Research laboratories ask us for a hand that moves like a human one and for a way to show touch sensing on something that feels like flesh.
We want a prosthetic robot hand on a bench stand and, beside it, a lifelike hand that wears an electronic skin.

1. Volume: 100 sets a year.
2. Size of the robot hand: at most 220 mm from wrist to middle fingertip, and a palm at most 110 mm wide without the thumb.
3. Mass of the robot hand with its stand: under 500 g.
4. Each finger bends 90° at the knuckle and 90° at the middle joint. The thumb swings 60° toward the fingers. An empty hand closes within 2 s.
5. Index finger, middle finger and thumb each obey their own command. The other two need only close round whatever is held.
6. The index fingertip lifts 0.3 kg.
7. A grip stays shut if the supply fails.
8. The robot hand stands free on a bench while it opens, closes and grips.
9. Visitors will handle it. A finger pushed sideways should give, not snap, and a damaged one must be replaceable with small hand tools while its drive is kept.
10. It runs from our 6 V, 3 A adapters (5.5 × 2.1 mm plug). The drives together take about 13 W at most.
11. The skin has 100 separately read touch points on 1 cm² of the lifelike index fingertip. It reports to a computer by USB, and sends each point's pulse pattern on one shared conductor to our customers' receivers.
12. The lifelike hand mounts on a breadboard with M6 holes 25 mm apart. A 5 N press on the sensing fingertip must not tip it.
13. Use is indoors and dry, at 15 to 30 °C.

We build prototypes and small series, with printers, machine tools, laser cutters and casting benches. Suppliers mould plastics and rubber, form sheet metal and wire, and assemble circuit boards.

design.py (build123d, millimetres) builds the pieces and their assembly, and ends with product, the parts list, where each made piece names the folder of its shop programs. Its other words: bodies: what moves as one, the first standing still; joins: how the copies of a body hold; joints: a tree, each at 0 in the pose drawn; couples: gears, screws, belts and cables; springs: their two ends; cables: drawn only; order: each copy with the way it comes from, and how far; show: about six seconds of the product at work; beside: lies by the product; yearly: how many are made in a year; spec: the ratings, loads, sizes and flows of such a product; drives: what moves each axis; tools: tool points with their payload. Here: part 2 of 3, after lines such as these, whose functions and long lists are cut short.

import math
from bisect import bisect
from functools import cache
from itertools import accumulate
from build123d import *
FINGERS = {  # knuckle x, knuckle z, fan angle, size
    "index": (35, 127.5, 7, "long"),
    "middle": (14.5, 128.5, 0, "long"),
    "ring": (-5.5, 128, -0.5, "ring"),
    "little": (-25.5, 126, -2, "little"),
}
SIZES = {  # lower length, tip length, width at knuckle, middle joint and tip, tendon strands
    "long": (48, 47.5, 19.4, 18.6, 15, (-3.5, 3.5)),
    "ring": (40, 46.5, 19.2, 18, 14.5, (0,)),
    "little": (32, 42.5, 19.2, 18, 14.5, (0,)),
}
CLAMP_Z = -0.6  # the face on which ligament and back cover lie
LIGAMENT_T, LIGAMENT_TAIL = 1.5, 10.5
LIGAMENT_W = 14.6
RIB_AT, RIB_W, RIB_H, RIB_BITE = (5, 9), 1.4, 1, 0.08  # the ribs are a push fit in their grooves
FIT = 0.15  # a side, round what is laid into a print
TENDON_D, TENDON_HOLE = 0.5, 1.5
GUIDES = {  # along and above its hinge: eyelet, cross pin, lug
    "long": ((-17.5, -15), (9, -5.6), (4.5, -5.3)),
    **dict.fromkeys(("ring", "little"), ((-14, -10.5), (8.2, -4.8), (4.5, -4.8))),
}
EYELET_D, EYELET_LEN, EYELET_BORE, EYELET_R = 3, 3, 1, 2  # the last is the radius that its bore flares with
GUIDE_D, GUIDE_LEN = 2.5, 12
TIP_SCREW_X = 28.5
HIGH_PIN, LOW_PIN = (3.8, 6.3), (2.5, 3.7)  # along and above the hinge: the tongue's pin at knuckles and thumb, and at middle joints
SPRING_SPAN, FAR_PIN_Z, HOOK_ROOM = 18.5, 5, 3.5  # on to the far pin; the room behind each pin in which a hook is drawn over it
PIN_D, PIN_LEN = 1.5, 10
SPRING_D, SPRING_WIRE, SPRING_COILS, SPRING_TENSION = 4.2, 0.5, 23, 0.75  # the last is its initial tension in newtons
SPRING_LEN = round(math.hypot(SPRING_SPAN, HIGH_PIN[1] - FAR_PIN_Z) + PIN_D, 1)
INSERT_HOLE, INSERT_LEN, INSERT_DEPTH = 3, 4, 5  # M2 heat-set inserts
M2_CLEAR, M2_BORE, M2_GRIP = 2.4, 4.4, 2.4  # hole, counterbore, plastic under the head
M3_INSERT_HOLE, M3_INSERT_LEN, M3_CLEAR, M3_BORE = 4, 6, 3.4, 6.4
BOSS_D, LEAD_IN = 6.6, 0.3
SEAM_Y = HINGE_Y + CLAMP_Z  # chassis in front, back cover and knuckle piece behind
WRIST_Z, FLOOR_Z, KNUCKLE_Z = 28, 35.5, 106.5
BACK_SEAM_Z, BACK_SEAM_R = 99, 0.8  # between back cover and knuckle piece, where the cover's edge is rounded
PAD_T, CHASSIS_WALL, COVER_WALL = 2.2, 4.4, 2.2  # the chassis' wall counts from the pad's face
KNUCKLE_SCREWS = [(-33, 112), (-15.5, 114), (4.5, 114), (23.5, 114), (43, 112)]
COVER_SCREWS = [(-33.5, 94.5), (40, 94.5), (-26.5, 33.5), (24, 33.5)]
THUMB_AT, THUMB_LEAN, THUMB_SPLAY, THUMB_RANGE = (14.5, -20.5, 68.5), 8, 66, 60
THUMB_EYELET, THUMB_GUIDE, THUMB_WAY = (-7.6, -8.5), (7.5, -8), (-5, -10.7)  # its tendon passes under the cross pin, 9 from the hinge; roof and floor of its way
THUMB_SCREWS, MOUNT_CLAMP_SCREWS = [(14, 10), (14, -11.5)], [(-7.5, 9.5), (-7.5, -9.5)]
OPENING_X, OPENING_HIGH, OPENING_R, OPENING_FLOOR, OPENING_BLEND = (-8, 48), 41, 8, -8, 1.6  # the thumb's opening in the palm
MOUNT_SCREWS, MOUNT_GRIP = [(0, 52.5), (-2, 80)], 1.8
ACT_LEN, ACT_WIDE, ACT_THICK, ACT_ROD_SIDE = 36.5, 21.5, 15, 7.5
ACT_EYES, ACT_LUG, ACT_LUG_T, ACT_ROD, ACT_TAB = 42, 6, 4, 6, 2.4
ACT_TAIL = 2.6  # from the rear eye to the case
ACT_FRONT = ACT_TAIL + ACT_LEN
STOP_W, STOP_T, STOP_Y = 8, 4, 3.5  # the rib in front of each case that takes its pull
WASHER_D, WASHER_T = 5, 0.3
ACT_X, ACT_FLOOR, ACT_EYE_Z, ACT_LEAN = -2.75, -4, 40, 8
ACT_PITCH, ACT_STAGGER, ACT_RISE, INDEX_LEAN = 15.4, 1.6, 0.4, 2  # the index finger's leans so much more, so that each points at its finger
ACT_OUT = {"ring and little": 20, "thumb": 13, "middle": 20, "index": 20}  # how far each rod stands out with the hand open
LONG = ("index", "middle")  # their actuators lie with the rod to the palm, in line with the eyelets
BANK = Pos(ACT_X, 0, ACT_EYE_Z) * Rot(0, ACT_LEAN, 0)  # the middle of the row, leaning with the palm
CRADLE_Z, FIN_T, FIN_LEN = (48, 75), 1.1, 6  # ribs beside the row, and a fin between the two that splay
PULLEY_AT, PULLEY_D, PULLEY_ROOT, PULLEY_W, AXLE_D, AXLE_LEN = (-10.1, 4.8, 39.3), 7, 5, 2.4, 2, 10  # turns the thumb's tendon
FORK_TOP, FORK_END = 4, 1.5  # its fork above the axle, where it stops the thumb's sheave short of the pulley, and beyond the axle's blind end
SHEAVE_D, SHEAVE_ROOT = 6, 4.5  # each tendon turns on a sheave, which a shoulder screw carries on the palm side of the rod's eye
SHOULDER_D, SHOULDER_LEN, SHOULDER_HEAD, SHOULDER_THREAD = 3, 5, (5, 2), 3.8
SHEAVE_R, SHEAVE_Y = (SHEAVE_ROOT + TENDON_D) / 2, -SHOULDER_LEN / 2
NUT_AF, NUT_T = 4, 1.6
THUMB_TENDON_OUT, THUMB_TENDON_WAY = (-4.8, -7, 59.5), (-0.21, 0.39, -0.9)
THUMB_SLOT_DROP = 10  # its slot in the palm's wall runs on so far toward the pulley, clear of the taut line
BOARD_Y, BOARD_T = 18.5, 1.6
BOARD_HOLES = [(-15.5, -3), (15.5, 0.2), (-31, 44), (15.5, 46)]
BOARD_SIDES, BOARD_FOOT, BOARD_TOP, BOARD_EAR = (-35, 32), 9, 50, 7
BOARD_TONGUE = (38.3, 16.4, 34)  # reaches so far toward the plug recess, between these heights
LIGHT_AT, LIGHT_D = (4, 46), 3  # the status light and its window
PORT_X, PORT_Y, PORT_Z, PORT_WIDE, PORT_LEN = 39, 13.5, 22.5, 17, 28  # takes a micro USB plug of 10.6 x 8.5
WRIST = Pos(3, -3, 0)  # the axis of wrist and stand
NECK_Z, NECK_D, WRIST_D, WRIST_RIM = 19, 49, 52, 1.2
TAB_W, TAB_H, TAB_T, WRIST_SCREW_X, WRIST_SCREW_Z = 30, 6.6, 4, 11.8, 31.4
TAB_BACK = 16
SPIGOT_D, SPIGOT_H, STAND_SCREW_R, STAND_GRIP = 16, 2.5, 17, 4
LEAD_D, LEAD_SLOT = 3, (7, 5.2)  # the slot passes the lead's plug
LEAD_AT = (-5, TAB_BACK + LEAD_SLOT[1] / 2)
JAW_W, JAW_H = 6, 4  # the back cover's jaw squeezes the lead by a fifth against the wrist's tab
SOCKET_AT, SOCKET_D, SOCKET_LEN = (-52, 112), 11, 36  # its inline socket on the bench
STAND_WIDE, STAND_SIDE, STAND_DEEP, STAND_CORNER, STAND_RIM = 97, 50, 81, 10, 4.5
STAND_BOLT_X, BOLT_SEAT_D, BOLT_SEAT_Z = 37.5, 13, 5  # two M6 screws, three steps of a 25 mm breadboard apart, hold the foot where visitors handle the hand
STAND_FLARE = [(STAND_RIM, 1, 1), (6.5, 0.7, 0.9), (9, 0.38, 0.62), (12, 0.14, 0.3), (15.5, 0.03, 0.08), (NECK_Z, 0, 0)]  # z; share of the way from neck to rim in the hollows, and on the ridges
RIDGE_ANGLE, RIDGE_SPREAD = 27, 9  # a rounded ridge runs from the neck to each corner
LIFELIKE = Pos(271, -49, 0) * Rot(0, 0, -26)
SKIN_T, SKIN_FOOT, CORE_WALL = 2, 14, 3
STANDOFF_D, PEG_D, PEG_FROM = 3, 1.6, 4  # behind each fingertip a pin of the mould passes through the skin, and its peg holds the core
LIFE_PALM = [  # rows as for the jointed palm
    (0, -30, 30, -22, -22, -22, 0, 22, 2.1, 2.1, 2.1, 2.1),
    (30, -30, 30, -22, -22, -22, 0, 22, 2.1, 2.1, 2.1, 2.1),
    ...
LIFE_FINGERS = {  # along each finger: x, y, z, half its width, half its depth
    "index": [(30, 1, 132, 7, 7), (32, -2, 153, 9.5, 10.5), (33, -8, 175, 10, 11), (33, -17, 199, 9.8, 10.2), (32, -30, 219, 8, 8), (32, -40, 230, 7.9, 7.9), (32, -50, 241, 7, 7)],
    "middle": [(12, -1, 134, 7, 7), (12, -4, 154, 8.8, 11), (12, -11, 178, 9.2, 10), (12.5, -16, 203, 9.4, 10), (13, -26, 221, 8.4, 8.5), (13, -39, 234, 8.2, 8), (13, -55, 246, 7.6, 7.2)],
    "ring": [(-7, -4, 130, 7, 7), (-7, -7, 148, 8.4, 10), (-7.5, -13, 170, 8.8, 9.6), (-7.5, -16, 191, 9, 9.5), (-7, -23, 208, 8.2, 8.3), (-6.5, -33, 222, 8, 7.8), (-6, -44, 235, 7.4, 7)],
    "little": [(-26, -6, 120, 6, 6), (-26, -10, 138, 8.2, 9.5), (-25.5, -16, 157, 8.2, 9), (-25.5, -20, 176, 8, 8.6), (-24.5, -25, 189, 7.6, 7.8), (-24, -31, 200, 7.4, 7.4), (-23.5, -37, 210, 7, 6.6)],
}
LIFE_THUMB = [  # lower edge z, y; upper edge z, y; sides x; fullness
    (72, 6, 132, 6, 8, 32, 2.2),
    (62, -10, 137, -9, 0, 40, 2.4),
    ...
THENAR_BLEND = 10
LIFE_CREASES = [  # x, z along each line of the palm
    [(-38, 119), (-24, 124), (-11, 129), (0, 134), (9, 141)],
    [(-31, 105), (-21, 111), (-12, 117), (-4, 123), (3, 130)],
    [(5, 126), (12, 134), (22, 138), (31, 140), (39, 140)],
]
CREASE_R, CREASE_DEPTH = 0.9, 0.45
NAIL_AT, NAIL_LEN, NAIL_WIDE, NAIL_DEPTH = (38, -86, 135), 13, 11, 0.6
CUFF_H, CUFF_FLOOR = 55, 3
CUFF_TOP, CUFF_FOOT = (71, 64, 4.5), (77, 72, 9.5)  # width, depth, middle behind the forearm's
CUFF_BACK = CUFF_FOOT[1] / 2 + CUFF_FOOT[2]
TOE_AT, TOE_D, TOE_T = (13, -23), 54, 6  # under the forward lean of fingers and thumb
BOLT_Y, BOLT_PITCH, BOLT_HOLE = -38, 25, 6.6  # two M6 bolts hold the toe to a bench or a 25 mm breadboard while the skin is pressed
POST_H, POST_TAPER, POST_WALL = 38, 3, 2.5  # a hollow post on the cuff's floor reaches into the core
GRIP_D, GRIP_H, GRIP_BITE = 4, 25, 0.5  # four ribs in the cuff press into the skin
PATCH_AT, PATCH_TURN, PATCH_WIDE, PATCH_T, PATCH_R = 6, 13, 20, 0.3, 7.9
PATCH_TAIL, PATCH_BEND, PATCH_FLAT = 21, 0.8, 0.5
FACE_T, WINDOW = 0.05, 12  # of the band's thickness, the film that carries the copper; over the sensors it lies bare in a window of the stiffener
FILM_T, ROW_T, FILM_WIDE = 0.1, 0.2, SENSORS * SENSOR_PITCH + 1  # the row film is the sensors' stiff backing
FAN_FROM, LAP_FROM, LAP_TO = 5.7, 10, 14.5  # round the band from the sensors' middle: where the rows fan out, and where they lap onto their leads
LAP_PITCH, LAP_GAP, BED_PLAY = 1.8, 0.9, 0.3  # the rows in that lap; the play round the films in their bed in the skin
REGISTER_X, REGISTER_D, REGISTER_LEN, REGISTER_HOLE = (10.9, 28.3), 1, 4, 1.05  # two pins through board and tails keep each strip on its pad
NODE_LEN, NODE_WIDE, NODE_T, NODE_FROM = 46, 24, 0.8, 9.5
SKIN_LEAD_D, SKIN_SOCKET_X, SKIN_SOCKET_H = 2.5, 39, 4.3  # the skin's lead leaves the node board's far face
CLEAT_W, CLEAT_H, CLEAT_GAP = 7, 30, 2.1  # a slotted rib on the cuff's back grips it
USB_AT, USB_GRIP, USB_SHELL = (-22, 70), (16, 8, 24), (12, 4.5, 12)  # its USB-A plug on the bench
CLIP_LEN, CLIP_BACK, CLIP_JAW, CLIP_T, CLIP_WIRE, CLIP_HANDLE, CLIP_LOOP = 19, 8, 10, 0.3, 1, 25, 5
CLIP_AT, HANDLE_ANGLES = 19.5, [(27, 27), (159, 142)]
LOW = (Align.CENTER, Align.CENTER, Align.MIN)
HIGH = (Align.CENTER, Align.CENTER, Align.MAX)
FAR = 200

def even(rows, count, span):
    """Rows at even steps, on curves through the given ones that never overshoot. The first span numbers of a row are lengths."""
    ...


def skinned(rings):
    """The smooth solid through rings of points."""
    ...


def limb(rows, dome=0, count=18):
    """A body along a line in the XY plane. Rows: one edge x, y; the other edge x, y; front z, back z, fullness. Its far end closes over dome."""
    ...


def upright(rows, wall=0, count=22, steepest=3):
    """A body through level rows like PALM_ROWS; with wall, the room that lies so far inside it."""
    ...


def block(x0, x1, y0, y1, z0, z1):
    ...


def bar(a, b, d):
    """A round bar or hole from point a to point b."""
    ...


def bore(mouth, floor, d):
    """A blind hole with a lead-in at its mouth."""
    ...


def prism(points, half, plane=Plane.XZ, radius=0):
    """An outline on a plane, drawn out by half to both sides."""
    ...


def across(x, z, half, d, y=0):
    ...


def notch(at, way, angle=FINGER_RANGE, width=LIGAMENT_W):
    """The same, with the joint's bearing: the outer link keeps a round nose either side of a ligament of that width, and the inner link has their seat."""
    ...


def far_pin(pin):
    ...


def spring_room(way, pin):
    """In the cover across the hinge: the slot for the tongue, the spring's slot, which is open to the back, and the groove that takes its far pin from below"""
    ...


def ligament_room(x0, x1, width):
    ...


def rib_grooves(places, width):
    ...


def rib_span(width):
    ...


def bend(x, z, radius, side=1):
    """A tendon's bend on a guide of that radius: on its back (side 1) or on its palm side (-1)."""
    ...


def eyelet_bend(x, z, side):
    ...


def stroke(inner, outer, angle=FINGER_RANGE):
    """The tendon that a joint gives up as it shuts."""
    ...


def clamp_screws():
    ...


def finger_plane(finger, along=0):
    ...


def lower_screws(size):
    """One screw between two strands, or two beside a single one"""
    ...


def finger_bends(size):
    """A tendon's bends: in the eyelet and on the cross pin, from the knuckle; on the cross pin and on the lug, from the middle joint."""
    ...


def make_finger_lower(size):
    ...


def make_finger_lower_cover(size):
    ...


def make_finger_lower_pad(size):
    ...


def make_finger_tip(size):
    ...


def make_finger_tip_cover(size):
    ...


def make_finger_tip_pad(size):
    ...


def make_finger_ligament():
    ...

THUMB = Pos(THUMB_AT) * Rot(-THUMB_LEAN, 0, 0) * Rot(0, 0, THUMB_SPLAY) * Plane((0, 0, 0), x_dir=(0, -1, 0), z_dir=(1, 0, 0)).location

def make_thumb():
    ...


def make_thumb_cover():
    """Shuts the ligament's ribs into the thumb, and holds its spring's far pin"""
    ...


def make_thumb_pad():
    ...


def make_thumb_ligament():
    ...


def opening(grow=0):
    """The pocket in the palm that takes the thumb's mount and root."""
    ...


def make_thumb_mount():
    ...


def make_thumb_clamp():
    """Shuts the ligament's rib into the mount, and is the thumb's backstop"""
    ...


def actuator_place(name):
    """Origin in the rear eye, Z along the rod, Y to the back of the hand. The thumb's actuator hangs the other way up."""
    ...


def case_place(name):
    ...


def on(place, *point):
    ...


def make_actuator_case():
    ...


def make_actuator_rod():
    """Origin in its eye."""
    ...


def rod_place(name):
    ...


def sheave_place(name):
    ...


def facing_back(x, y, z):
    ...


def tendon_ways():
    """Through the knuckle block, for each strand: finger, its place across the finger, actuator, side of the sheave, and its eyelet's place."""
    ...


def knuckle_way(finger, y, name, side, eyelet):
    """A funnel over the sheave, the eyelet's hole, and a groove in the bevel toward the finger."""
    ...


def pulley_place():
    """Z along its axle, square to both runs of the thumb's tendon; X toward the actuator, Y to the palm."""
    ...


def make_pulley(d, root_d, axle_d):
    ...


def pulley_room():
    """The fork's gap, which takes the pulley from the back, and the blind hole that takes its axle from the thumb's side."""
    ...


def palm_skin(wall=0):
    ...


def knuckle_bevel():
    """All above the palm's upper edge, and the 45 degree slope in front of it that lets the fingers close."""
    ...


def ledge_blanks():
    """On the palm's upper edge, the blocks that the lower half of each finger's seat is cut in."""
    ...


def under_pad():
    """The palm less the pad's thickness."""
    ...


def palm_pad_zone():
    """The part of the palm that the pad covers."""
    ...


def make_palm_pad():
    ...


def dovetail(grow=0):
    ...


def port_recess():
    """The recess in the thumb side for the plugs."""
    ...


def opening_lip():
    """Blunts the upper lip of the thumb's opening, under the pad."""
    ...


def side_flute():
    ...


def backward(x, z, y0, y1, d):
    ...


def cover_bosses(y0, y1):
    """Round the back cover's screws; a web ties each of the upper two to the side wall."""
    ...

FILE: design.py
def chassis_fittings():
    """What stands in the chassis' room"""
    fittings = []
    middle = ACT_FLOOR + ACT_WIDE - ACT_ROD_SIDE
    for z in CRADLE_Z:  # ribs that hold the row of actuators from both sides
        fittings += [block(-70, 70, -40, middle, z - 1.2, z + 1.2) & actuator_place(name) * block(way * ACT_PITCH / 2, way * 40, -50, 20, -20, 80)
                     for name, way in (("ring and little", -1), ("index", 1))]
    fittings.append(actuator_place("middle") * block(ACT_PITCH / 2, ACT_PITCH / 2 + FIN_T, -50, 0, ACT_FRONT - FIN_LEN, ACT_FRONT + STOP_T))
    for (x, z), name in zip(board_screws(), ("ring and little", "middle")):  # webs that tie the board's lower bosses to their neighbours and to the floor
        seat = actuator_place(name).position.Y - ACT_LUG_T / 2
        fittings += [block(x - 5, x + 5, -40, seat - 0.4, FLOOR_Z - 1, z + 2.6), block(x - 2.8, x + 2.8, -40, SEAM_Y, FLOOR_Z - 1, z)]
    for name in ACT_OUT:  # a seat for each lug and a stop for each case; the thumb's stop spans its tendon's slot, and a low rod has a cheek either side
        place, cheek = actuator_place(name), ACT_ROD / 2 + 0.6
        half = ACT_THICK / 2 - 0.5 if name == "thumb" else STOP_W / 2
        spans = ((-ACT_PITCH / 2 - (FIN_T if name == "index" else 0), -cheek), (cheek, ACT_PITCH / 2)) if name in LONG else ((-half, half),)
        fittings.append(place * block(-4, 4, -50, -ACT_LUG_T / 2, -7, ACT_TAIL - 2 * FIT))
        fittings += [place * block(*span, -50, STOP_Y - place.position.Y, ACT_FRONT, ACT_FRONT + STOP_T) for span in spans]
    fittings += cover_bosses(-40, SEAM_Y)
    fittings.append(pulley_place() * block(-8, FORK_TOP, -PULLEY_D / 2, 20, -AXLE_LEN / 2 - FORK_END, AXLE_LEN / 2))
    fittings.append(BANK * block(PORT_X - 2, 60, PORT_Y - PORT_WIDE / 2 - 2, SEAM_Y, PORT_Z - PORT_LEN / 2 - 2, PORT_Z + PORT_LEN / 2 + 2))
    return fittings + [backward(x, z, -40, BOARD_Y, BOSS_D - 0.2) for x, z in board_screws()]


def board_screws():
    return [((p := on(BANK, u, 0, v)).X, p.Z) for u, v in BOARD_HOLES]


@cache
def make_chassis():
    with BuildPart() as room:
        add(palm_skin(CHASSIS_WALL))
        add(block(-FAR, FAR, ACT_FLOOR - FIT, FAR, FLOOR_Z, KNUCKLE_Z), mode=Mode.INTERSECT)
        add([Pos(0, 0, -CHASSIS_WALL * math.sqrt(2)) * knuckle_bevel(), *chassis_fittings()], mode=Mode.SUBTRACT)
    with BuildPart() as chassis:
        add(palm_skin())
        add(block(-FAR, FAR, -FAR, SEAM_Y, WRIST_Z, FAR), mode=Mode.INTERSECT)
        add(knuckle_bevel(), mode=Mode.SUBTRACT)
        add(palm_pad_zone() - under_pad(), mode=Mode.SUBTRACT)
        add([opening(), port_recess(), side_flute()], mode=Mode.SUBTRACT)
        add(room.part, mode=Mode.SUBTRACT)
        add([backward(x, z, SEAM_Y, BOARD_Y, BOSS_D - 0.2) for x, z in board_screws()])
        add([blank - finger_plane(finger).location * notch(0, -1) for finger, blank in zip(FINGERS, ledge_blanks())])
        cuts = [WRIST * cut for cut in (*dovetail(FIT), block(LEAD_AT[0] - 2, LEAD_AT[0] + 2, TAB_BACK - 0.3, 40, WRIST_Z + 1, FLOOR_Z + 1))]
        # Seats of the finger ligaments, and the tendons' ways
        for finger in FINGERS:
            cuts += [finger_plane(finger).location * cut for cut in rib_grooves([-x for x in RIB_AT], rib_span(LIGAMENT_W))]
        for way in tendon_ways():
            cuts += knuckle_way(*way)
        cuts += [rod_place(name) * backward(0, 0, ACT_TAB / 2 - SHOULDER_LEN - SHOULDER_HEAD[1] - 0.4, 0, SHEAVE_D + 0.8) for name in LONG]
        # Inserts
        for places, y in ((KNUCKLE_SCREWS + COVER_SCREWS, SEAM_Y), (board_screws(), BOARD_Y)):
            cuts += [bore((x, y, z), (x, y - INSERT_DEPTH, z), INSERT_HOLE) for x, z in places]
        tab = TAB_BACK - TAB_T
        cuts += [WRIST * bore((x, tab, WRIST_SCREW_Z), (x, tab - INSERT_DEPTH, WRIST_SCREW_Z), INSERT_HOLE) for x in (-WRIST_SCREW_X, WRIST_SCREW_X)]
        cuts += [actuator_place(name) * bore((0, -ACT_LUG_T / 2, 0), (0, -ACT_LUG_T / 2 - INSERT_DEPTH, 0), INSERT_HOLE) for name in ACT_OUT]
        # The thumb mount's screws, its tendon's hole, and the pulley's fork
        for x, z in MOUNT_SCREWS:
            cuts += [backward(x, z, OPENING_FLOOR - 1, 0, M2_CLEAR), backward(x, z, OPENING_FLOOR + MOUNT_GRIP, 0, M2_BORE)]
        out = Vector(THUMB_TENDON_OUT)
        cuts.append(block(out.X - 2.6, out.X + 1.4, OPENING_FLOOR - 1, ACT_FLOOR - FIT, out.Z - THUMB_SLOT_DROP, out.Z + 3.5))
        add([*cuts, opening_lip(), pulley_room()], mode=Mode.SUBTRACT)
    return chassis.part


@cache
def make_knuckle_piece():
    """Shuts the four ligaments' ribs into the chassis and is the fingers' backstop."""
    with BuildPart() as knuckle:
        add(palm_skin())
        add(block(-FAR, FAR, SEAM_Y, FAR, BACK_SEAM_Z, FAR), mode=Mode.INTERSECT)
        for k, (finger, (*_, size)) in enumerate(FINGERS.items()):
            place = finger_plane(finger).location
            reach = block(-10, 30, -10.6 - 10 * (k == len(FINGERS) - 1), 10.6 + 10 * (k == 0), -5, 30)
            add([place * cut for cut in (notch(0, -1) & reach, ligament_room(-LIGAMENT_TAIL, 2, LIGAMENT_W))], mode=Mode.SUBTRACT)
            add([place * cut for cut in spring_room(-1, HIGH_PIN)], mode=Mode.SUBTRACT)
        add(actuator_place("thumb") * block(-ACT_PITCH / 2 - FIT, ACT_PITCH / 2 + FIT, 0, ACT_ROD_SIDE + 2 * FIT, ACT_TAIL - 2 * FIT, ACT_FRONT), mode=Mode.SUBTRACT)
        with Locations(*[Plane((x, 40, z), z_dir=(0, 1, 0)) for x, z in KNUCKLE_SCREWS]):
            CounterBoreHole(M2_CLEAR / 2, M2_BORE / 2, 40 - SEAM_Y - M2_GRIP, 30)
    return knuckle.part


@cache
def make_back_cover():
    """A shell over actuators and board."""
    with BuildPart() as room:
        add(palm_skin(COVER_WALL))
        add(block(-FAR, FAR, 0, FAR, WRIST_Z + 1.6, FAR), mode=Mode.INTERSECT)
        add(BANK * prism([(u + 0.5, v) for u, v in board_outline()], BOARD_T / 2 + 0.4, Plane.XZ.offset(-BOARD_Y - BOARD_T / 2)))  # clears the board's corner by the plugs
        add(cover_bosses(0, 40), mode=Mode.SUBTRACT)
        add(WRIST * block(LEAD_AT[0] - JAW_W / 2, LEAD_AT[0] + JAW_W / 2, 0, 40, WRIST_Z, WRIST_Z + JAW_H), mode=Mode.SUBTRACT)
    with BuildPart() as cover:
        add(palm_skin())
        add(block(-FAR, FAR, SEAM_Y, FAR, WRIST_Z + 0.1, BACK_SEAM_Z - 0.2), mode=Mode.INTERSECT)
        fillet(cover.faces().sort_by(Axis.Z)[-1].edges().filter_by(GeomType.BSPLINE), BACK_SEAM_R)
        add(room.part, mode=Mode.SUBTRACT)
        x, y = PORT_X, PORT_Y + PORT_WIDE / 2  # the plugs' notch is flared, so that its edge stands square to the wall
        add(BANK * prism([(x - 6, PORT_Y), (x + 12, PORT_Y), (x + 12, y + 8.5), (x - 6, y - 5)], PORT_LEN / 2, Plane.XY.offset(PORT_Z)), mode=Mode.SUBTRACT)
        add(BANK * backward(*LIGHT_AT, SEAM_Y, 40, LIGHT_D), mode=Mode.SUBTRACT)
        with Locations(*[Plane((x, 40, z), z_dir=(0, 1, 0)) for x, z in COVER_SCREWS]):
            CounterBoreHole(M2_CLEAR / 2, M2_BORE / 2, 40 - SEAM_Y - M2_GRIP, 30)
    return cover.part


BOARD = BANK * Plane((0, BOARD_Y, 0), x_dir=(-1, 0, 0), z_dir=(0, 1, 0)).location  # its parts face the back cover


def board_outline():
    """Corners in the row's frame: two ears for the lower screws, and a tongue for the plugs."""
    (left, right), (tongue, tongue_foot, tongue_top) = BOARD_SIDES, BOARD_TONGUE
    corners = [(left, BOARD_FOOT)]
    for u, v in BOARD_HOLES[:2]:
        corners += [(u - BOARD_EAR / 2, BOARD_FOOT), (u - BOARD_EAR / 2, v - 3.3), (u + BOARD_EAR / 2, v - 3.3), (u + BOARD_EAR / 2, BOARD_FOOT)]
    return corners + [(right + 2, BOARD_FOOT), (tongue, tongue_foot), (tongue, tongue_top), (right, tongue_top), (right, BOARD_TOP), (left + 3, BOARD_TOP), (left, BOARD_TOP - 3)]


@cache
def make_control_board():
    with BuildPart() as board:
        with BuildSketch() as outline:
            Polygon(*[(-u, v) for u, v in reversed(board_outline())], align=None)
            fillet(outline.vertices(), 1)
            with Locations(*[(-u, v) for u, v in BOARD_HOLES]):
                Circle(1.1, mode=Mode.SUBTRACT)
        extrude(amount=BOARD_T)
    return board.part


# ================================================================ wrist and stand
def stand_screws():
    return [(STAND_SCREW_R * math.cos(math.radians(a)), STAND_SCREW_R * math.sin(math.radians(a))) for a in (30, 150, 270)]


def lead_slot():
    with BuildPart() as slot:
        with BuildSketch():
            with Locations(LEAD_AT):
                RectangleRounded(*LEAD_SLOT, 1)
        extrude(amount=WRIST_Z)
    return slot.part


@cache
def make_wrist():
    with BuildPart() as wrist:
        with BuildSketch(Plane.XZ):
            with BuildLine():
                side = ThreePointArc((NECK_D / 2, NECK_Z), ((3 * NECK_D + WRIST_D) / 8, (NECK_Z + WRIST_Z - WRIST_RIM) / 2), (WRIST_D / 2, WRIST_Z - WRIST_RIM))
                Polyline(side @ 1, (WRIST_D / 2, WRIST_Z), (0, WRIST_Z), (0, NECK_Z), side @ 0)
            make_face()
        revolve(axis=Axis.Z)
        add(dovetail())
        with Locations((0, 0, NECK_Z)):
            Cylinder(SPIGOT_D / 2 + FIT, SPIGOT_H + 0.5, align=LOW, mode=Mode.SUBTRACT)
            Cone(SPIGOT_D / 2 + FIT + 0.5, SPIGOT_D / 2 + FIT, 0.5, align=LOW, mode=Mode.SUBTRACT)
        add([bore((x, y, NECK_Z), (x, y, NECK_Z + M3_INSERT_LEN + 1.2), M3_INSERT_HOLE) for x, y in stand_screws()], mode=Mode.SUBTRACT)
        add(lead_slot(), mode=Mode.SUBTRACT)
        add([backward(way * WRIST_SCREW_X, WRIST_SCREW_Z, TAB_BACK - TAB_T - 1, TAB_BACK + 1, M2_CLEAR) for way in (-1, 1)], mode=Mode.SUBTRACT)
    return wrist.part


@cache
def make_stand():
    with BuildPart() as stand:
        with BuildSketch() as foot:
            with BuildLine():
                for way in (-1, 1):
                    x, y = way * STAND_WIDE / 2, way * STAND_SIDE / 2
                    Line((x, -y), (x, y))
                    ThreePointArc((x, y), (0, way * STAND_DEEP / 2), (-x, y))
            make_face()
            fillet(foot.vertices(), STAND_CORNER)
        extrude(amount=STAND_RIM)
        rim = foot.wire()
        inset = [(p := rim @ (k / 96)) - p.normalized() * 0.5 for k in range(96)]
        ridges = [math.exp(-((math.degrees(math.atan2(abs(p.Y), abs(p.X))) - RIDGE_ANGLE) / RIDGE_SPREAD) ** 2) for p in inset]
        flare = even([(z, *(share * STAND_WIDE / 4 for share in shares)) for z, *shares in STAND_FLARE], 12, 3)
        add(skinned([[(neck := p.normalized() * NECK_D / 2) + (p - neck) * (hollow + (crest - hollow) * ridge) / (STAND_WIDE / 4) + Vector(0, 0, z)
                      for p, ridge in zip(inset, ridges)] for z, hollow, crest in flare]))
        with Locations((0, 0, NECK_Z)):
            Cylinder(SPIGOT_D / 2, SPIGOT_H - 0.5, align=LOW)
        with Locations((0, 0, NECK_Z + SPIGOT_H - 0.5)):
            Cone(SPIGOT_D / 2, SPIGOT_D / 2 - 0.5, 0.5, align=LOW)
        with Locations(*[Plane((x, y, 0), z_dir=(0, 0, -1)) for x, y in stand_screws()]):
            CounterBoreHole(M3_CLEAR / 2, M3_BORE / 2, NECK_Z - STAND_GRIP, 30)
        for x in (-STAND_BOLT_X, STAND_BOLT_X):  # holes for the bench screws, and flat seats for their heads in the flare
            add([bar((x, 0, -1), (x, 0, NECK_Z), BOLT_HOLE), bar((x, 0, BOLT_SEAT_Z), (x, 0, NECK_Z), BOLT_SEAT_D)], mode=Mode.SUBTRACT)
        # The supply lead's way: down the neck and out under the rear rim
        x, y = LEAD_AT
        add(lead_slot(), mode=Mode.SUBTRACT)
        add(prism([(y, -1), (y, 12), (y + 5, 8.5), (y + 11, LEAD_D + 0.2), (60, LEAD_D + 0.2), (60, -1)], LEAD_D / 2 + 0.1, Plane.YZ.offset(x)), mode=Mode.SUBTRACT)
    return stand.part


# ================================================================ lifelike hand
SAGITTAL = Plane((0, 0, 0), x_dir=(0, 0, 1), z_dir=(1, 0, 0)).location  # X up, Y toward the palm


def life_finger(spine, wall):
    rows = []
    for k, (x, y, z, wide, deep) in enumerate(spine):
        below, above = spine[max(k - 1, 0)], spine[min(k + 1, len(spine) - 1)]
        across = Vector(above[1] - below[1], above[2] - below[2]).normalized() * (deep - wall)
        rows.append((z + across.X, across.Y - y, z - across.X, -across.Y - y, x - wide + wall, x + wide - wall, 2))
    return SAGITTAL * limb(rows, spine[-1][4] + 0.5 - wall, 20)


def life_thumb(wall):
    rows = []
    for z0, y0, z1, y1, x0, x1, n in LIFE_THUMB:
        inward = Vector(z1 - z0, y0 - y1).normalized() * wall * 1.1
        rows.append((z0 + inward.X, inward.Y - y0, z1 - inward.X, -inward.Y - y1, x0 + wall, x1 - wall, n))
    return SAGITTAL * limb(rows, 8 - wall, 22)


@cache
def life_form(wall=0):
    """Forearm, palm, thumb and fingers as one body, less wall all round."""
    crown = [(row[0] - wall * max(0, k - len(LIFE_PALM) + 4) / 3, *row[1:]) for k, row in enumerate(LIFE_PALM)]
    with BuildPart() as form:
        add(upright(crown, wall * 0.95, 24, steepest=1.3))
        add(life_thumb(wall))
        fillet(form.edges(Select.NEW), THENAR_BLEND + wall)
        for spine in LIFE_FINGERS.values():
            add(life_finger(spine, wall))
    return form.part


def crease(body, spots, radius=CREASE_R, depth=CREASE_DEPTH):
    """A shallow groove in a body's skin through spots, each a point outside and the way to the skin. It runs out at both ends."""
    hits = [min(body.find_intersection_points(Axis(p, way)), key=lambda hit: (hit[0] - Vector(p)).length) for p, way in spots]
    lift = [radius + 0.2, *[radius - depth] * (len(hits) - 2), radius + 0.2]
    line = Edge.make_spline([p + normal * h for (p, normal), h in zip(hits, lift)])
    return Solid.sweep(Face(Wire.make_circle(radius, Plane(line @ 0, z_dir=line % 0))), Wire([line]))


def life_creases():
    grooves = []
    for line in LIFE_CREASES:
        grooves.append(crease(life_form(), [((x, -36, z), (0, 1, 0)) for x, z in even(line, 9, 2)]))
    for spine in LIFE_FINGERS.values():
        finger = life_finger(spine, 0)
        for k in (3,) if spine is LIFE_FINGERS["index"] else (3, 5):
            joint = Plane(spine[k][:3], x_dir=(1, 0, 0), z_dir=(0, spine[k + 1][1] - spine[k - 1][1], spine[k + 1][2] - spine[k - 1][2]))
            round_it = [joint.from_local_coords((20 * math.sin(a), -20 * math.cos(a), -1)) for a in map(math.radians, range(-66, 67, 22))]
            grooves.append(crease(finger, [(p, joint.from_local_coords((0, 0, -1)) - p) for p in round_it]))
    return grooves


def thumbnail_bed():
    (z0, y0, *_), (z1, y1, *_) = LIFE_THUMB[-2:]
    along = Vector(0, y1 - y0, z1 - z0).normalized()
    with BuildPart() as bed:
        with BuildSketch(Plane(NAIL_AT, x_dir=along, z_dir=Vector(1, 0, 0).cross(along) * 0.6 + Vector(1, 0, 0))):
            RectangleRounded(NAIL_LEN, NAIL_WIDE, 5)
        extrude(amount=6, both=True)
        add(life_thumb(NAIL_DEPTH), mode=Mode.SUBTRACT)
    return bed.part


def film_bed():
    """The skin is sunk under the sensors' films, so that they lie on a true round and are not squeezed at rest"""
    floor = PATCH_R - FILM_T - ROW_T
    with BuildPart() as bed:
        for start, end, wide in ((-FILM_WIDE / 2, LAP_TO, FILM_WIDE), (FAN_FROM, LAP_TO, PATCH_WIDE)):
            add(layer_place(start - BED_PLAY) * patch_layer(floor, 2, end - start + 2 * BED_PLAY, wide + 2 * BED_PLAY))
    return patch_place() * bed.part


def standoffs(d, start=0):
    """Back from each fingertip's middle."""
    return [backward(x, z, y + start, y + 16, d) for x, y, z, *_ in (spine[5] for spine in LIFE_FINGERS.values())]


@cache
def life_outside():
    with BuildPart() as outside:
        add(life_form())
        split(bisect_by=Plane.XY.offset(SKIN_FOOT), keep=Keep.TOP)
        add([*life_creases(), thumbnail_bed(), film_bed()], mode=Mode.SUBTRACT)
    return outside.part


@cache
def make_lifelike_skin():
    """The wall between the outside and the core, open at the forearm."""
    outer, inner = (body.faces().sort_by(Axis.Z) for body in (life_outside(), life_form(SKIN_T).split(Plane.XY.offset(SKIN_FOOT))))
    with BuildPart() as skin:
        add(Solid(Shell([*outer[1:], *inner[1:], Face(outer[0].outer_wire(), [inner[0].outer_wire()])])), clean=False)
        add(standoffs(STANDOFF_D), mode=Mode.SUBTRACT, clean=False)
    return skin.part


def core_hollow(less=0):
    return [LIFE_PALM[0][k] - SKIN_T - CORE_WALL - less for k in (2, 7)]


@cache
def make_lifelike_core():
    """Hollow in forearm and palm"""
    with BuildPart() as core:
        add(life_form(SKIN_T))
        split(bisect_by=Plane.XY.offset(CUFF_FLOOR), keep=Keep.TOP)
        for z in (0, CUFF_H):
            with BuildSketch(Plane.XY.offset(z)):
                Ellipse(*core_hollow())
        with BuildSketch(Plane((0, 3, 125))):
            Ellipse(28, 1.5)
        loft(ruled=True, mode=Mode.SUBTRACT)
        add(standoffs(PEG_D, PEG_FROM), mode=Mode.SUBTRACT)
    return core.part


@cache
def make_cuff():
    with BuildPart() as cuff:
        for z, (wide, deep, behind) in ((0, CUFF_FOOT), (CUFF_H, CUFF_TOP)):
            with BuildSketch(Plane.XY.offset(z)):
                with Locations((0, behind)):
                    Ellipse(wide / 2, deep / 2)
        loft()
        with Locations(TOE_AT):
            Cylinder(TOE_D / 2, TOE_T, align=LOW)
        with Locations((TOE_AT[0], BOLT_Y, TOE_T)), GridLocations(BOLT_PITCH, 0, 2, 1):
            Hole(BOLT_HOLE / 2, TOE_T)
        wide, deep = LIFE_PALM[0][2], LIFE_PALM[0][7]
        rows = ((CUFF_FLOOR, FIT, FIT, FIT), (28, FIT, FIT, FIT), (42, 1.4, 1, 5), (CUFF_H + 1, 3, 3, 12))  # z; room beside, before and behind the forearm
        add(upright([(z, -wide - a, wide + a, *[-deep - b] * 3, (c - b) / 3, deep + c, *LIFE_PALM[0][8:]) for z, a, b, c in rows], 0, 8), mode=Mode.SUBTRACT)
        for z, less in ((CUFF_FLOOR, FIT), (POST_H - POST_TAPER, FIT), (POST_H, 1)):
            with BuildSketch(Plane.XY.offset(z)):
                Ellipse(*core_hollow(less))
        loft(ruled=True)
        with BuildSketch(Plane.XY.offset(CUFF_FLOOR)):
            Ellipse(*core_hollow(FIT + POST_WALL))
        extrude(amount=POST_H, mode=Mode.SUBTRACT)
        out = GRIP_D / 2 - GRIP_BITE
        with Locations(*[(way * x, way * y, GRIP_H) for x, y in ((wide + out, 0), (0, deep + out)) for way in (-1, 1)]):
            Cylinder(GRIP_D / 2, GRIP_H - 1, align=HIGH)
            Cone(GRIP_D / 2, GRIP_D / 2 - 1, 3, align=LOW)
        add(block(-CLEAT_W / 2, CLEAT_W / 2, deep + 10, CUFF_BACK + 0.5, 0, CLEAT_H))
        add(block(-CLEAT_GAP / 2, CLEAT_GAP / 2, CUFF_BACK - SKIN_LEAD_D - 0.5, FAR, CUFF_FLOOR, CUFF_H), mode=Mode.SUBTRACT)
    return cuff.part


def patch_place():
    """Z along the index fingertip, X out along the node board."""
    a, b = (Vector(row[:3]) for row in (LIFE_FINGERS["index"][4], LIFE_FINGERS["index"][6]))
    along = (b - a).normalized()
    return Plane(a + along * (PATCH_AT + PATCH_WIDE / 2), x_dir=along.cross(Vector(1, 0, 0)), z_dir=along).location * Rot(0, 0, -PATCH_TURN)


def patch_neck():
    """Where the band turns into a tail: the bend's centre, and its angle."""
    y, radial = NODE_T / 2 + PATCH_T + PATCH_BEND, PATCH_R + PATCH_T + PATCH_BEND
    x = math.sqrt(radial ** 2 + PATCH_FLAT ** 2 - y * y)
    return x, y, math.degrees(math.atan2(x, y) - math.atan2(PATCH_FLAT, radial))

def band(inside, outside):
    """A layer of the band round the fingertip and of its two tails, between two heights over its inner face."""
    x, y, angle = patch_neck()
    with BuildPart() as layer:
        with BuildSketch():
            with BuildLine():
                for height in (inside, outside):
                    ring, bend_r = CenterArc((0, 0), PATCH_R + height, 90 - angle, 180 + 2 * angle), PATCH_BEND + PATCH_T - height
                    for way, end in ((1, ring @ 0), (-1, ring @ 1)):
                        Line(end, CenterArc((x, way * y), bend_r, -way * 90, -way * angle) @ 1)
                        Line((x, way * (y - bend_r)), (x + PATCH_TAIL, way * (y - bend_r)))
                for way in (1, -1):
                    Line(*[(x + PATCH_TAIL, way * (NODE_T / 2 + height)) for height in (inside, outside)])
            make_face()
        extrude(amount=PATCH_WIDE / 2, both=True)
        add([across(at, 0, REGISTER_LEN, REGISTER_HOLE) for at in REGISTER_X], mode=Mode.SUBTRACT)
    return layer.part


@cache
def make_sensor_patch():
    """A thin film, its two tails on the node board's strips. Its copper face lies inward: ten columns with their leads to one tail,
    and ten leads from the rows to the other. The gaps that part them are not drawn"""
    return band(0, FACE_T)


@cache
def make_patch_stiffener():
    """Backs that film and takes the band's pull; its window lets a touch reach one sensor alone."""
    with BuildPart() as stiffener:
        add(band(FACE_T, PATCH_T))
        add(layer_place(-WINDOW / 2) * patch_layer(PATCH_R - 1, 2, WINDOW, WINDOW), mode=Mode.SUBTRACT)
    return stiffener.part


def patch_layer(radius, thick, length, wide):
    """A film bent on that radius, over so much of the band's length."""
    with BuildPart() as layer:
        with BuildSketch(Plane.XZ):
            with Locations((radius + thick / 2, 0)):
                Rectangle(thick, wide)
        revolve(axis=Axis.Z, revolution_arc=math.degrees(length / PATCH_R))
    return layer.part


def layer_place(start):
    return Rot(0, 0, 180 + math.degrees(start / PATCH_R))


@cache
def make_sensing_film():
    """Piezoresistive film between columns and rows: each of their hundred crossings conducts as it is pressed."""
    return patch_layer(PATCH_R - FILM_T, FILM_T, FILM_WIDE, FILM_WIDE)


@cache
def make_row_film():
    """Ten copper rows that face the sensing film, fan out and lap onto their leads. There it is as wide as the band, whose edges line it up"""
    radius, stem = PATCH_R - FILM_T - ROW_T, FILM_WIDE / 2 + FAN_FROM
    with BuildPart() as film:
        add(patch_layer(radius, ROW_T, stem, FILM_WIDE))
        add(Rot(0, 0, math.degrees(stem / PATCH_R)) * patch_layer(radius, ROW_T, LAP_TO - FAN_FROM, PATCH_WIDE))
    return film.part


@cache
def make_contact_tape():
    """Adhesive that conducts only through its thickness, from each row to its lead"""
    return patch_layer(PATCH_R - FILM_T, FILM_T, LAP_TO - LAP_FROM, PATCH_WIDE)


NODE = Pos(NODE_FROM, NODE_T / 2, 0) * Rot(90, 0, 0)  # the node board in the patch's frame


@cache
def make_node_board():
    with BuildPart() as board:
        with BuildSketch():
            with Locations((NODE_LEN / 2, 0)):
                RectangleRounded(NODE_LEN, NODE_WIDE, 1)
            with Locations(*[(x - NODE_FROM, 0) for x in REGISTER_X]):
                Circle(REGISTER_HOLE / 2, mode=Mode.SUBTRACT)
        extrude(amount=NODE_T)
    return board.part


CLIP_CURL = CLIP_WIRE / 2 + 0.05 + CLIP_T
CLIP_PIVOT = NODE_T / 2 + PATCH_T + CLIP_CURL


@cache
def make_binder_clip():
    """X along its back, Z from its back to its jaws, which stand as far open as board and tails are thick."""
    lip = NODE_T / 2 + PATCH_T
    with BuildPart() as clip:
        with BuildSketch(Plane.YZ):
            half = [(0, 0), (CLIP_BACK / 2, 0), (lip + CLIP_T + 0.1, CLIP_JAW - 1.2), (lip + CLIP_T, CLIP_JAW - 0.4),
                    (lip, CLIP_JAW - 0.4), (lip + 0.1, CLIP_JAW - 1.3), (CLIP_BACK / 2 - 0.45, CLIP_T), (0, CLIP_T)]
            Polygon(*half, align=None)
            mirror(about=Plane.YZ)
        extrude(amount=CLIP_LEN / 2, both=True)
        with Locations(*[Pos(x * (CLIP_LEN / 2 - 2.5), y * CLIP_PIVOT, CLIP_JAW) * Rot(0, 90, 0) for x in (-1, 1) for y in (-1, 1)]):
            Cylinder(CLIP_CURL, 5)
        with Locations(*[Pos(0, y * CLIP_PIVOT, CLIP_JAW) * Rot(0, 90, 0) for y in (-1, 1)]):
            Cylinder(CLIP_CURL - CLIP_T, CLIP_LEN, mode=Mode.SUBTRACT)
    return clip.part


@cache
def make_clip_handle():
    """Its feet lie on X, its loop toward +Z."""
    with BuildPart() as handle:
        with BuildLine(Plane.XZ) as wire:
            waist = CLIP_HANDLE - 2 * CLIP_LOOP
            leg = [(CLIP_LEN / 2 - 1.5, 0), (3.3, 0), (2.2, waist - 2), (CLIP_LOOP, waist + 3), (CLIP_LOOP, CLIP_HANDLE)]
            FilletPolyline(*leg, *[(-x, z) for x, z in reversed(leg)], radius=[0.8, 4, 4, 4.5, 4.5, 4, 4, 0.8])
        with BuildSketch(Plane(wire.line @ 0, z_dir=wire.line % 0)):
            Circle(CLIP_WIRE / 2)
        sweep()
    return handle.part


def clip_places():
    """On the board's upper and lower edge, in the patch's frame."""
    return [Pos(CLIP_AT, 0, way * (NODE_WIDE / 2 + CLIP_T + 0.1)) * Rot(90 + way * 90, 0, 0) for way in (1, -1)]


def handle_places():
    return [clip * Pos(0, side * CLIP_PIVOT, CLIP_JAW) * Rot(-side * angle, 0, 0) for clip, angles in zip(clip_places(), HANDLE_ANGLES) for side, angle in zip((1, -1), angles)]


# ================================================================ springs and standard parts
@cache
def make_spring():
    """Extension spring; its coils and two open hooks are drawn as the tube that they fill"""
    with BuildPart() as spring:
        Cylinder(SPRING_D / 2, SPRING_LEN, align=LOW)
        Cylinder(SPRING_D / 2 - SPRING_WIRE, SPRING_LEN, align=LOW, mode=Mode.SUBTRACT)
    return spring.part


@cache
def make_screw(d, length, head_d, head_h, edge, key):
    with BuildPart() as screw:
        Cylinder(head_d / 2, head_h, align=LOW)
        fillet(screw.edges().sort_by(Axis.Z)[-1], edge)
        with BuildSketch(Plane.XY.offset(head_h)):
            if key:
                RegularPolygon(key / 2, 6, major_radius=False)
            else:
                Rectangle(2, 0.5)
                Rectangle(0.5, 2)
        extrude(amount=-0.55 * head_h, mode=Mode.SUBTRACT)
        Cylinder(d / 2, length, align=HIGH)
        chamfer(screw.edges().sort_by(Axis.Z)[0], 0.12 * d)
    return screw.part


@cache
def make_shoulder_screw():
    with BuildPart() as screw:
        add(make_screw(2, SHOULDER_LEN + SHOULDER_THREAD, *SHOULDER_HEAD, 0.2, 2))
        Cylinder(SHOULDER_D / 2 - 0.01, SHOULDER_LEN, align=HIGH)
    return screw.part


@cache
def make_nut():
    with BuildPart() as nut:
        with BuildSketch():
            RegularPolygon(NUT_AF / 2, 6, major_radius=False)
            Circle(1, mode=Mode.SUBTRACT)
        extrude(amount=NUT_T)
    return nut.part


@cache
def make_eyelet():
    """Origin in the throat of its bore."""
    with BuildPart() as eyelet:
        Cylinder(EYELET_D / 2, EYELET_LEN)
        Cylinder(EYELET_BORE / 2 + EYELET_R - math.sqrt(EYELET_R ** 2 - EYELET_LEN ** 2 / 4), EYELET_LEN, mode=Mode.SUBTRACT)
        with BuildSketch(Plane.XZ):
            with Locations((EYELET_BORE / 2 + EYELET_R, 0)):
                Circle(EYELET_R)
            Rectangle(EYELET_D, EYELET_LEN, mode=Mode.INTERSECT)
        revolve(axis=Axis.Z)
    return eyelet.part


@cache
def make_insert(d, length):
    with BuildPart() as insert:
        Cylinder((d + 1) / 2, length, align=HIGH)
        Cylinder(d / 2, length, align=HIGH, mode=Mode.SUBTRACT)
    return insert.part


@cache
def make_washer():
    with BuildPart() as washer:
        Cylinder(WASHER_D / 2, WASHER_T, align=LOW)
        Hole(1.1)
    return washer.part


@cache
def make_pin(d, length):
    with BuildPart() as pin:
        Cylinder(d / 2, length, align=LOW)
        chamfer(pin.edges().filter_by(GeomType.CIRCLE), d / 10)
    return pin.part


@cache
def make_supply_socket():
    """Inline barrel socket for a 5.5 x 2.1 plug; its lead enters at the origin."""
    with BuildPart() as socket:
        with BuildSketch(Plane.XZ):
            Polygon((0, 0), (2.5, 0), (3.5, 10), (SOCKET_D / 2, 13), (SOCKET_D / 2, SOCKET_LEN), (2.85, SOCKET_LEN), (2.85, SOCKET_LEN - 9.5),
                    (1, SOCKET_LEN - 9.5), (1, SOCKET_LEN - 1.5), (0, SOCKET_LEN - 1.5), align=None)
        revolve(axis=Axis.Z)
    return socket.part


@cache
def make_usb_plug():
    """Standard USB-A plug; its lead enters at the origin."""
    with BuildPart() as plug:
        with BuildSketch():
            RectangleRounded(*USB_GRIP[:2], 2.5)
        extrude(amount=USB_GRIP[2])
        with Locations((0, 0, USB_GRIP[2])):
            Box(*USB_SHELL, align=LOW)
        with Locations((0, 1, USB_GRIP[2] + 3)):
            Box(USB_SHELL[0] - 0.6, 1.9, USB_SHELL[2], align=LOW, mode=Mode.SUBTRACT)
    return plug.part


# ================================================================ where everything goes
def lower_place(finger):
    return finger_plane(finger).location


def tip_place(finger):
    return finger_plane(finger, SIZES[FINGERS[finger][3]][0]).location


def part(finger, what):
    """The name of a finger's piece; index and middle finger share theirs."""
    return f"{FINGERS[finger][3].capitalize()} finger {what}-{2 if finger == 'middle' else 1}"


def hinge_strips(finger):
    """The names of its ligaments, at the knuckle and at the middle joint."""
    return [f"Finger ligament-{2 * list(FINGERS).index(finger) + k}" for k in (1, 2)]


def way_of(place, *direction):
    return on(place, *direction) - place.position


# Rows of fasteners: body, the piece that takes it, place
INSERTS, SCREWS, CLAMP_SCREWS, LONG_SCREWS, WASHERS, BIG_INSERTS, BIG_SCREWS, PINS, GUIDE_PINS = ([] for _ in range(9))
SPRINGS = []  # the horn's body, the far pin's body, the hinge's place with X toward the far pin, and the horn's pin


def screwed(body, base, cover, place, grip=M2_GRIP):
    INSERTS.append((body, base, place))
    SCREWS.append((body, cover, place * Pos(0, 0, grip)))


def sprung(horn_body, horn_piece, far_body, far_piece, hinge, pin):
    SPRINGS.append((horn_body, far_body, hinge, pin))
    PINS.append((horn_body, horn_piece, hinge * Pos(pin[0], PIN_LEN / 2, pin[1]) * Rot(90, 0, 0)))
    PINS.append((far_body, far_piece, hinge * Pos(far_pin(pin)[0], PIN_LEN / 2, FAR_PIN_Z) * Rot(90, 0, 0)))


def anchored(body, piece, place):
    for spot in clamp_screws():
        INSERTS.append((body, piece, place * Pos(*spot, CLAMP_Z)))
        CLAMP_SCREWS.append((body, piece, place * Pos(*spot, CLAMP_Z + TENDON_D)))


def guided(body, piece, place, x, z, flank=-1):
    GUIDE_PINS.append((body, piece, place * Pos(x, -flank * GUIDE_LEN / 2, z) * Rot(-flank * 90, 0, 0)))


def spring_ends(hinge, pin):
    """Where its hooks bear, on the far sides of the two pins."""
    a, b = (on(hinge, x, 0, z) for x, z in (pin, far_pin(pin)))
    return [(a + b) / 2 + (b - a).normalized() * way * SPRING_LEN / 2 for way in (-1, 1)]


def spring_place(hinge, pin):
    a, b = spring_ends(hinge, pin)
    return Plane(a, z_dir=b - a).location


for f in FINGERS:
    for spot in lower_screws(FINGERS[f][3]):
        screwed(f"{f} lower", part(f, "lower"), part(f, "lower cover"), lower_place(f) * Pos(*spot, CLAMP_Z))
    screwed(f"{f} tip", part(f, "tip"), part(f, "tip cover"), tip_place(f) * Pos(TIP_SCREW_X, 0, CLAMP_Z))
    anchored(f"{f} tip", part(f, "tip"), tip_place(f))
    guided(f"{f} lower", part(f, "lower"), lower_place(f), *GUIDES[FINGERS[f][3]][1])
    sprung(f"{f} lower", part(f, "lower cover"), "palm", "Knuckle piece-1", lower_place(f) * Rot(0, 0, 180), HIGH_PIN)
    sprung(f"{f} lower", part(f, "lower cover"), f"{f} tip", part(f, "tip cover"), tip_place(f), LOW_PIN)
for spot in THUMB_SCREWS:
    screwed("thumb", "Thumb-1", "Thumb cover-1", THUMB * Pos(*spot, CLAMP_Z))
for spot in MOUNT_CLAMP_SCREWS:
    screwed("palm", "Thumb mount-1", "Thumb clamp-1", THUMB * Pos(*spot, CLAMP_Z))
anchored("thumb", "Thumb-1", THUMB)
guided("thumb", "Thumb-1", THUMB, *THUMB_GUIDE, 1)
EYELETS = [("palm", "Chassis-1", eyelet) for *_, eyelet in tendon_ways()]
MOUNT_EYELET = THUMB * Pos(THUMB_EYELET[0], 0, THUMB_EYELET[1]) * Rot(0, 90, 0)
sprung("palm", "Thumb clamp-1", "thumb", "Thumb cover-1", THUMB, HIGH_PIN)
for x, z in MOUNT_SCREWS:
    screwed("palm", "Thumb mount-1", "Thumb mount-1", facing_back(x, OPENING_FLOOR, z), MOUNT_GRIP)
for spots, cover in ((KNUCKLE_SCREWS, "Knuckle piece-1"), (COVER_SCREWS, "Back cover-1")):
    for x, z in spots:
        screwed("palm", "Chassis-1", cover, facing_back(x, SEAM_Y, z))
for x, z in board_screws():
    screwed("palm", "Chassis-1", "Control board-1", facing_back(x, BOARD_Y, z), BOARD_T)
for x in (-WRIST_SCREW_X, WRIST_SCREW_X):
    INSERTS.append(("palm", "Chassis-1", WRIST * facing_back(x, TAB_BACK - TAB_T, WRIST_SCREW_Z)))
    LONG_SCREWS.append(("palm", "Wrist-1", WRIST * facing_back(x, TAB_BACK, WRIST_SCREW_Z)))
for name in ACT_OUT:  # an M2 screw has play in the 3.1 eye, so that the case is set against its stop
    for rows, y in ((INSERTS, -ACT_LUG_T / 2), (WASHERS, ACT_LUG_T / 2), (LONG_SCREWS, ACT_LUG_T / 2 + WASHER_T)):
        rows.append(("palm", "Chassis-1", actuator_place(name) * facing_back(0, y, 0)))
for x, y in stand_screws():
    BIG_INSERTS.append(("palm", "Wrist-1", WRIST * Pos(x, y, NECK_Z) * Rot(180, 0, 0)))
    BIG_SCREWS.append(("palm", "Stand-1", WRIST * Pos(x, y, NECK_Z - STAND_GRIP) * Rot(180, 0, 0)))

PATCH = LIFELIKE * patch_place()
SOCKET = Plane((*SOCKET_AT, SOCKET_D / 2), z_dir=(-0.55, 0.83, 0)).location
USB = LIFELIKE * Plane((*USB_AT, USB_GRIP[1] / 2), x_dir=(1, 1, 0), z_dir=(-1, 1, 0)).location

if __name__ == "__main__":
    assembly = Compound(children=[
        Location() * make_chassis(),  # Chassis-1
        Location() * make_palm_pad(),  # Palm pad-1
        Location() * make_knuckle_piece(),  # Knuckle piece-1
        Location() * make_back_cover(),  # Back cover-1
        WRIST * make_wrist(),  # Wrist-1
        WRIST * make_stand(),  # Stand-1
        *[lower_place(f) * make_finger_lower("long") for f in LONG],  # Long finger lower
        *[lower_place(f) * make_finger_lower_cover("long") for f in LONG],  # Long finger lower cover
        *[lower_place(f) * make_finger_lower_pad("long") for f in LONG],  # Long finger lower pad
        *[tip_place(f) * make_finger_tip("long") for f in LONG],  # Long finger tip
        *[tip_place(f) * make_finger_tip_cover("long") for f in LONG],  # Long finger tip cover
        *[tip_place(f) * make_finger_tip_pad("long") for f in LONG],  # Long finger tip pad
        lower_place("ring") * make_finger_lower("ring"),  # Ring finger lower-1
        lower_place("ring") * make_finger_lower_cover("ring"),  # Ring finger lower cover-1
        lower_place("ring") * make_finger_lower_pad("ring"),  # Ring finger lower pad-1
        tip_place("ring") * make_finger_tip("ring"),  # Ring finger tip-1
        tip_place("ring") * make_finger_tip_cover("ring"),  # Ring finger tip cover-1
        tip_place("ring") * make_finger_tip_pad("ring"),  # Ring finger tip pad-1
        lower_place("little") * make_finger_lower("little"),  # Little finger lower-1
        lower_place("little") * make_finger_lower_cover("little"),  # Little finger lower cover-1
        lower_place("little") * make_finger_lower_pad("little"),  # Little finger lower pad-1
        tip_place("little") * make_finger_tip("little"),  # Little finger tip-1
        tip_place("little") * make_finger_tip_cover("little"),  # Little finger tip cover-1
        tip_place("little") * make_finger_tip_pad("little"),  # Little finger tip pad-1
        *[place(f) * make_finger_ligament() for f in FINGERS for place in (lower_place, tip_place)],  # Finger ligament
        Location() * make_thumb_mount(),  # Thumb mount-1
        THUMB * make_thumb_clamp(),  # Thumb clamp-1
        THUMB * make_thumb_ligament(),  # Thumb ligament-1
        THUMB * make_thumb(),  # Thumb-1
        THUMB * make_thumb_cover(),  # Thumb cover-1
        THUMB * make_thumb_pad(),  # Thumb pad-1
        *[case_place(name) * make_actuator_case() for name in ACT_OUT],  # Actuator case
        *[rod_place(name) * make_actuator_rod() for name in ACT_OUT],  # Actuator rod
        *[sheave_place(name) * make_pulley(SHEAVE_D, SHEAVE_ROOT, SHOULDER_D) for name in ACT_OUT],  # Rod sheave
        *[rod_place(name) * Pos(0, ACT_TAB / 2 - SHOULDER_LEN, 0) * Rot(90, 0, 0) * make_shoulder_screw() for name in ACT_OUT],  # Sheave screw
        *[rod_place(name) * facing_back(0, ACT_TAB / 2, 0) * make_nut() for name in ACT_OUT],  # Sheave nut
        *[place * make_eyelet() for *_, place in EYELETS],  # Tendon eyelet
        MOUNT_EYELET * make_eyelet(),  # Thumb eyelet-1
        *[place * make_pin(GUIDE_D, GUIDE_LEN) for *_, place in GUIDE_PINS],  # Guide pin
        BOARD * make_control_board(),  # Control board-1
        SOCKET * make_supply_socket(),  # Supply socket-1
        *[spring_place(hinge, pin) * make_spring() for *_, hinge, pin in SPRINGS],  # Return spring
        *[place * make_pin(PIN_D, PIN_LEN) for *_, place in PINS],  # Spring pin
        pulley_place() * make_pulley(PULLEY_D, PULLEY_ROOT, AXLE_D),  # Thumb pulley-1
        pulley_place() * Pos(0, 0, -AXLE_LEN / 2) * make_pin(AXLE_D, AXLE_LEN),  # Pulley axle-1
        *[place * make_insert(2, INSERT_LEN) for *_, place in INSERTS],  # Insert M2
        *[place * make_screw(2, 6, 3.8, 2, 0.2, 1.5) for *_, place in SCREWS],  # Screw M2
        *[place * make_screw(2, 4, 4, 1.6, 0.8, 0) for *_, place in CLAMP_SCREWS],  # Tendon screw
        *[place * make_screw(2, 8, 3.8, 2, 0.2, 1.5) for *_, place in LONG_SCREWS],  # Long screw M2
        *[place * make_washer() for *_, place in WASHERS],  # Actuator washer
        *[place * make_insert(3, M3_INSERT_LEN) for *_, place in BIG_INSERTS],  # Insert M3
        *[place * make_screw(3, 10, 5.7, 1.65, 1.3, 2) for *_, place in BIG_SCREWS],  # Screw M3
        LIFELIKE * make_cuff(),  # Cuff-1
        LIFELIKE * make_lifelike_core(),  # Lifelike core-1
        LIFELIKE * make_lifelike_skin(),  # Lifelike skin-1
        PATCH * make_sensor_patch(),  # Sensor patch-1
        PATCH * make_patch_stiffener(),  # Patch stiffener-1
        PATCH * layer_place(-FILM_WIDE / 2) * make_sensing_film(),  # Sensing film-1
        PATCH * layer_place(-FILM_WIDE / 2) * make_row_film(),  # Row film-1
        PATCH * layer_place(LAP_FROM) * make_contact_tape(),  # Contact tape-1
        PATCH * NODE * make_node_board(),  # Node board-1
        *[PATCH * facing_back(x, -REGISTER_LEN / 2, 0) * make_pin(REGISTER_D, REGISTER_LEN) for x in REGISTER_X],  # Register pin
        USB * make_usb_plug(),  # USB plug-1
        *[PATCH * place * make_binder_clip() for place in clip_places()],  # Binder clip
        *[PATCH * place * make_clip_handle() for place in handle_places()],  # Clip handle
    ])


# ================================================================ the product
FASTENERS = {"Insert M2": INSERTS, "Screw M2": SCREWS, "Tendon screw": CLAMP_SCREWS, "Long screw M2": LONG_SCREWS, "Actuator washer": WASHERS,
             "Insert M3": BIG_INSERTS, "Screw M3": BIG_SCREWS, "Spring pin": PINS, "Guide pin": GUIDE_PINS, "Tendon eyelet": EYELETS,
             "Thumb eyelet": [("palm", "Thumb mount-1", MOUNT_EYELET)]}
WHITE, BLACK, URETHANE = "#f1efe6 plastic", "#1e1e20 plastic", "#222224 rubber"
ACTUATOR = "miniature linear actuator PQ12, brushed motor 6 V 0.55 A, 63:1, lead screw, 45 N, stroke 20, with potentiometer and five-way flat cable"
ACTUATOR_OF = {"index": "index", "middle": "middle", "ring": "ring and little", "little": "ring and little"}
THUMB_BENDS = eyelet_bend(*THUMB_EYELET, 1), bend(*THUMB_GUIDE, GUIDE_D / 2, -1)


def finger_pull(name):
    """The rod's travel that shuts its fingers; the two strands rise in a V from the sheave to their eyelets."""
    (finger, *_, first), (*_, second) = (way for way in tendon_ways() if way[2] == name)
    spread = (first.position - second.position).length / 2 - SHEAVE_R
    rise = ((first.position + second.position) / 2 - sheave_place(name).position).length
    line = math.hypot(rise, spread) + sum(stroke(*bends) for bends in finger_bends(FINGERS[finger][3]))
    return math.sqrt(line ** 2 - spread ** 2) - rise


# Each leaves 1.5 or more of its stroke spare: the controller takes the potentiometer's reading at which the finger starts as its zero
PULL = {name: round(stroke(*THUMB_BENDS, THUMB_RANGE) if name == "thumb" else finger_pull(name), 1) for name in ACT_OUT}
ROD = {name: k + 1 for k, name in enumerate(ACT_OUT)}
SKIN_SET = ["Cuff-1", "Lifelike core-1", "Lifelike skin-1", "Sensor patch-1", "Sensing film-1", "Row film-1", "Contact tape-1", "Node board-1", "USB plug-1",
            "Patch stiffener-1", "Register pin-1", "Register pin-2", "Binder clip-1", "Binder clip-2", *(f"Clip handle-{k}" for k in range(1, 5))]
BACK, FRONT, UP, DOWN = [0, 1, 0], [0, -1, 0], [0, 0, 1], [0, 0, -1]


def made(name, material, finish, **more):
    return {name: {"folder": name.lower().replace(" ", "_"), "material": material, "finish": finish, **more}}


def fitted(kind, piece):
    return [(f"{kind}-{k + 1}", place) for k, (_, host, place) in enumerate(FASTENERS[kind]) if host == piece]


def put(copies, way=None, travel=30):
    return {"put": copies if isinstance(copies, list) else [copies], **({"from": list(way), "travel": travel} if way else {})}


def drive_in(kind, piece, travel=15):
    """Steps for the fasteners of that kind in a piece, each along its own axis; those that go in one way share a step."""
    steps = {}
    for copy, place in fitted(kind, piece):
        steps.setdefault(tuple(round(v, 4) for v in way_of(place, 0, 0, 1)), []).append(copy)
    return [put(copies, way, travel) for way, copies in steps.items()]


def cast_on(link, rubber):
    return [put(link), {"put": [rubber], "in_place": "poured"}]


def padded(link, pad):
    """The link is pressed into the mould that holds its pad's rubber, which so meets it from the palm's side."""
    return [put(link), put(pad, FRONT, 15)]


def pinned(cover, way):
    """A cover built aside: a spring's far pin goes up into its groove."""
    return {"group": cover, "steps": [put(cover), put([copy for copy, _ in fitted("Spring pin", cover)], way, 15)]}


def spring_step(horn_body, far_body):
    """A spring's open hooks are drawn over its two pins through the slot, when both of the joint's covers are screwed down and hold it on its backstop."""
    k, hinge = next((k, row[2]) for k, row in enumerate(SPRINGS) if row[:2] == (horn_body, far_body))
    return put(f"Return spring-{k + 1}", way_of(hinge, 0, 0, 1), 20)


def actuator_steps(k):
    return [{"group": f"actuator {k}", "steps": [put([f"Actuator case-{k}", f"Actuator rod-{k}"]), put(f"Rod sheave-{k}", FRONT, 10), put(f"Sheave screw-{k}", FRONT, 15),
                                                  put(f"Sheave nut-{k}", BACK, 15)]}, put(f"@actuator {k}", BACK, 40)]
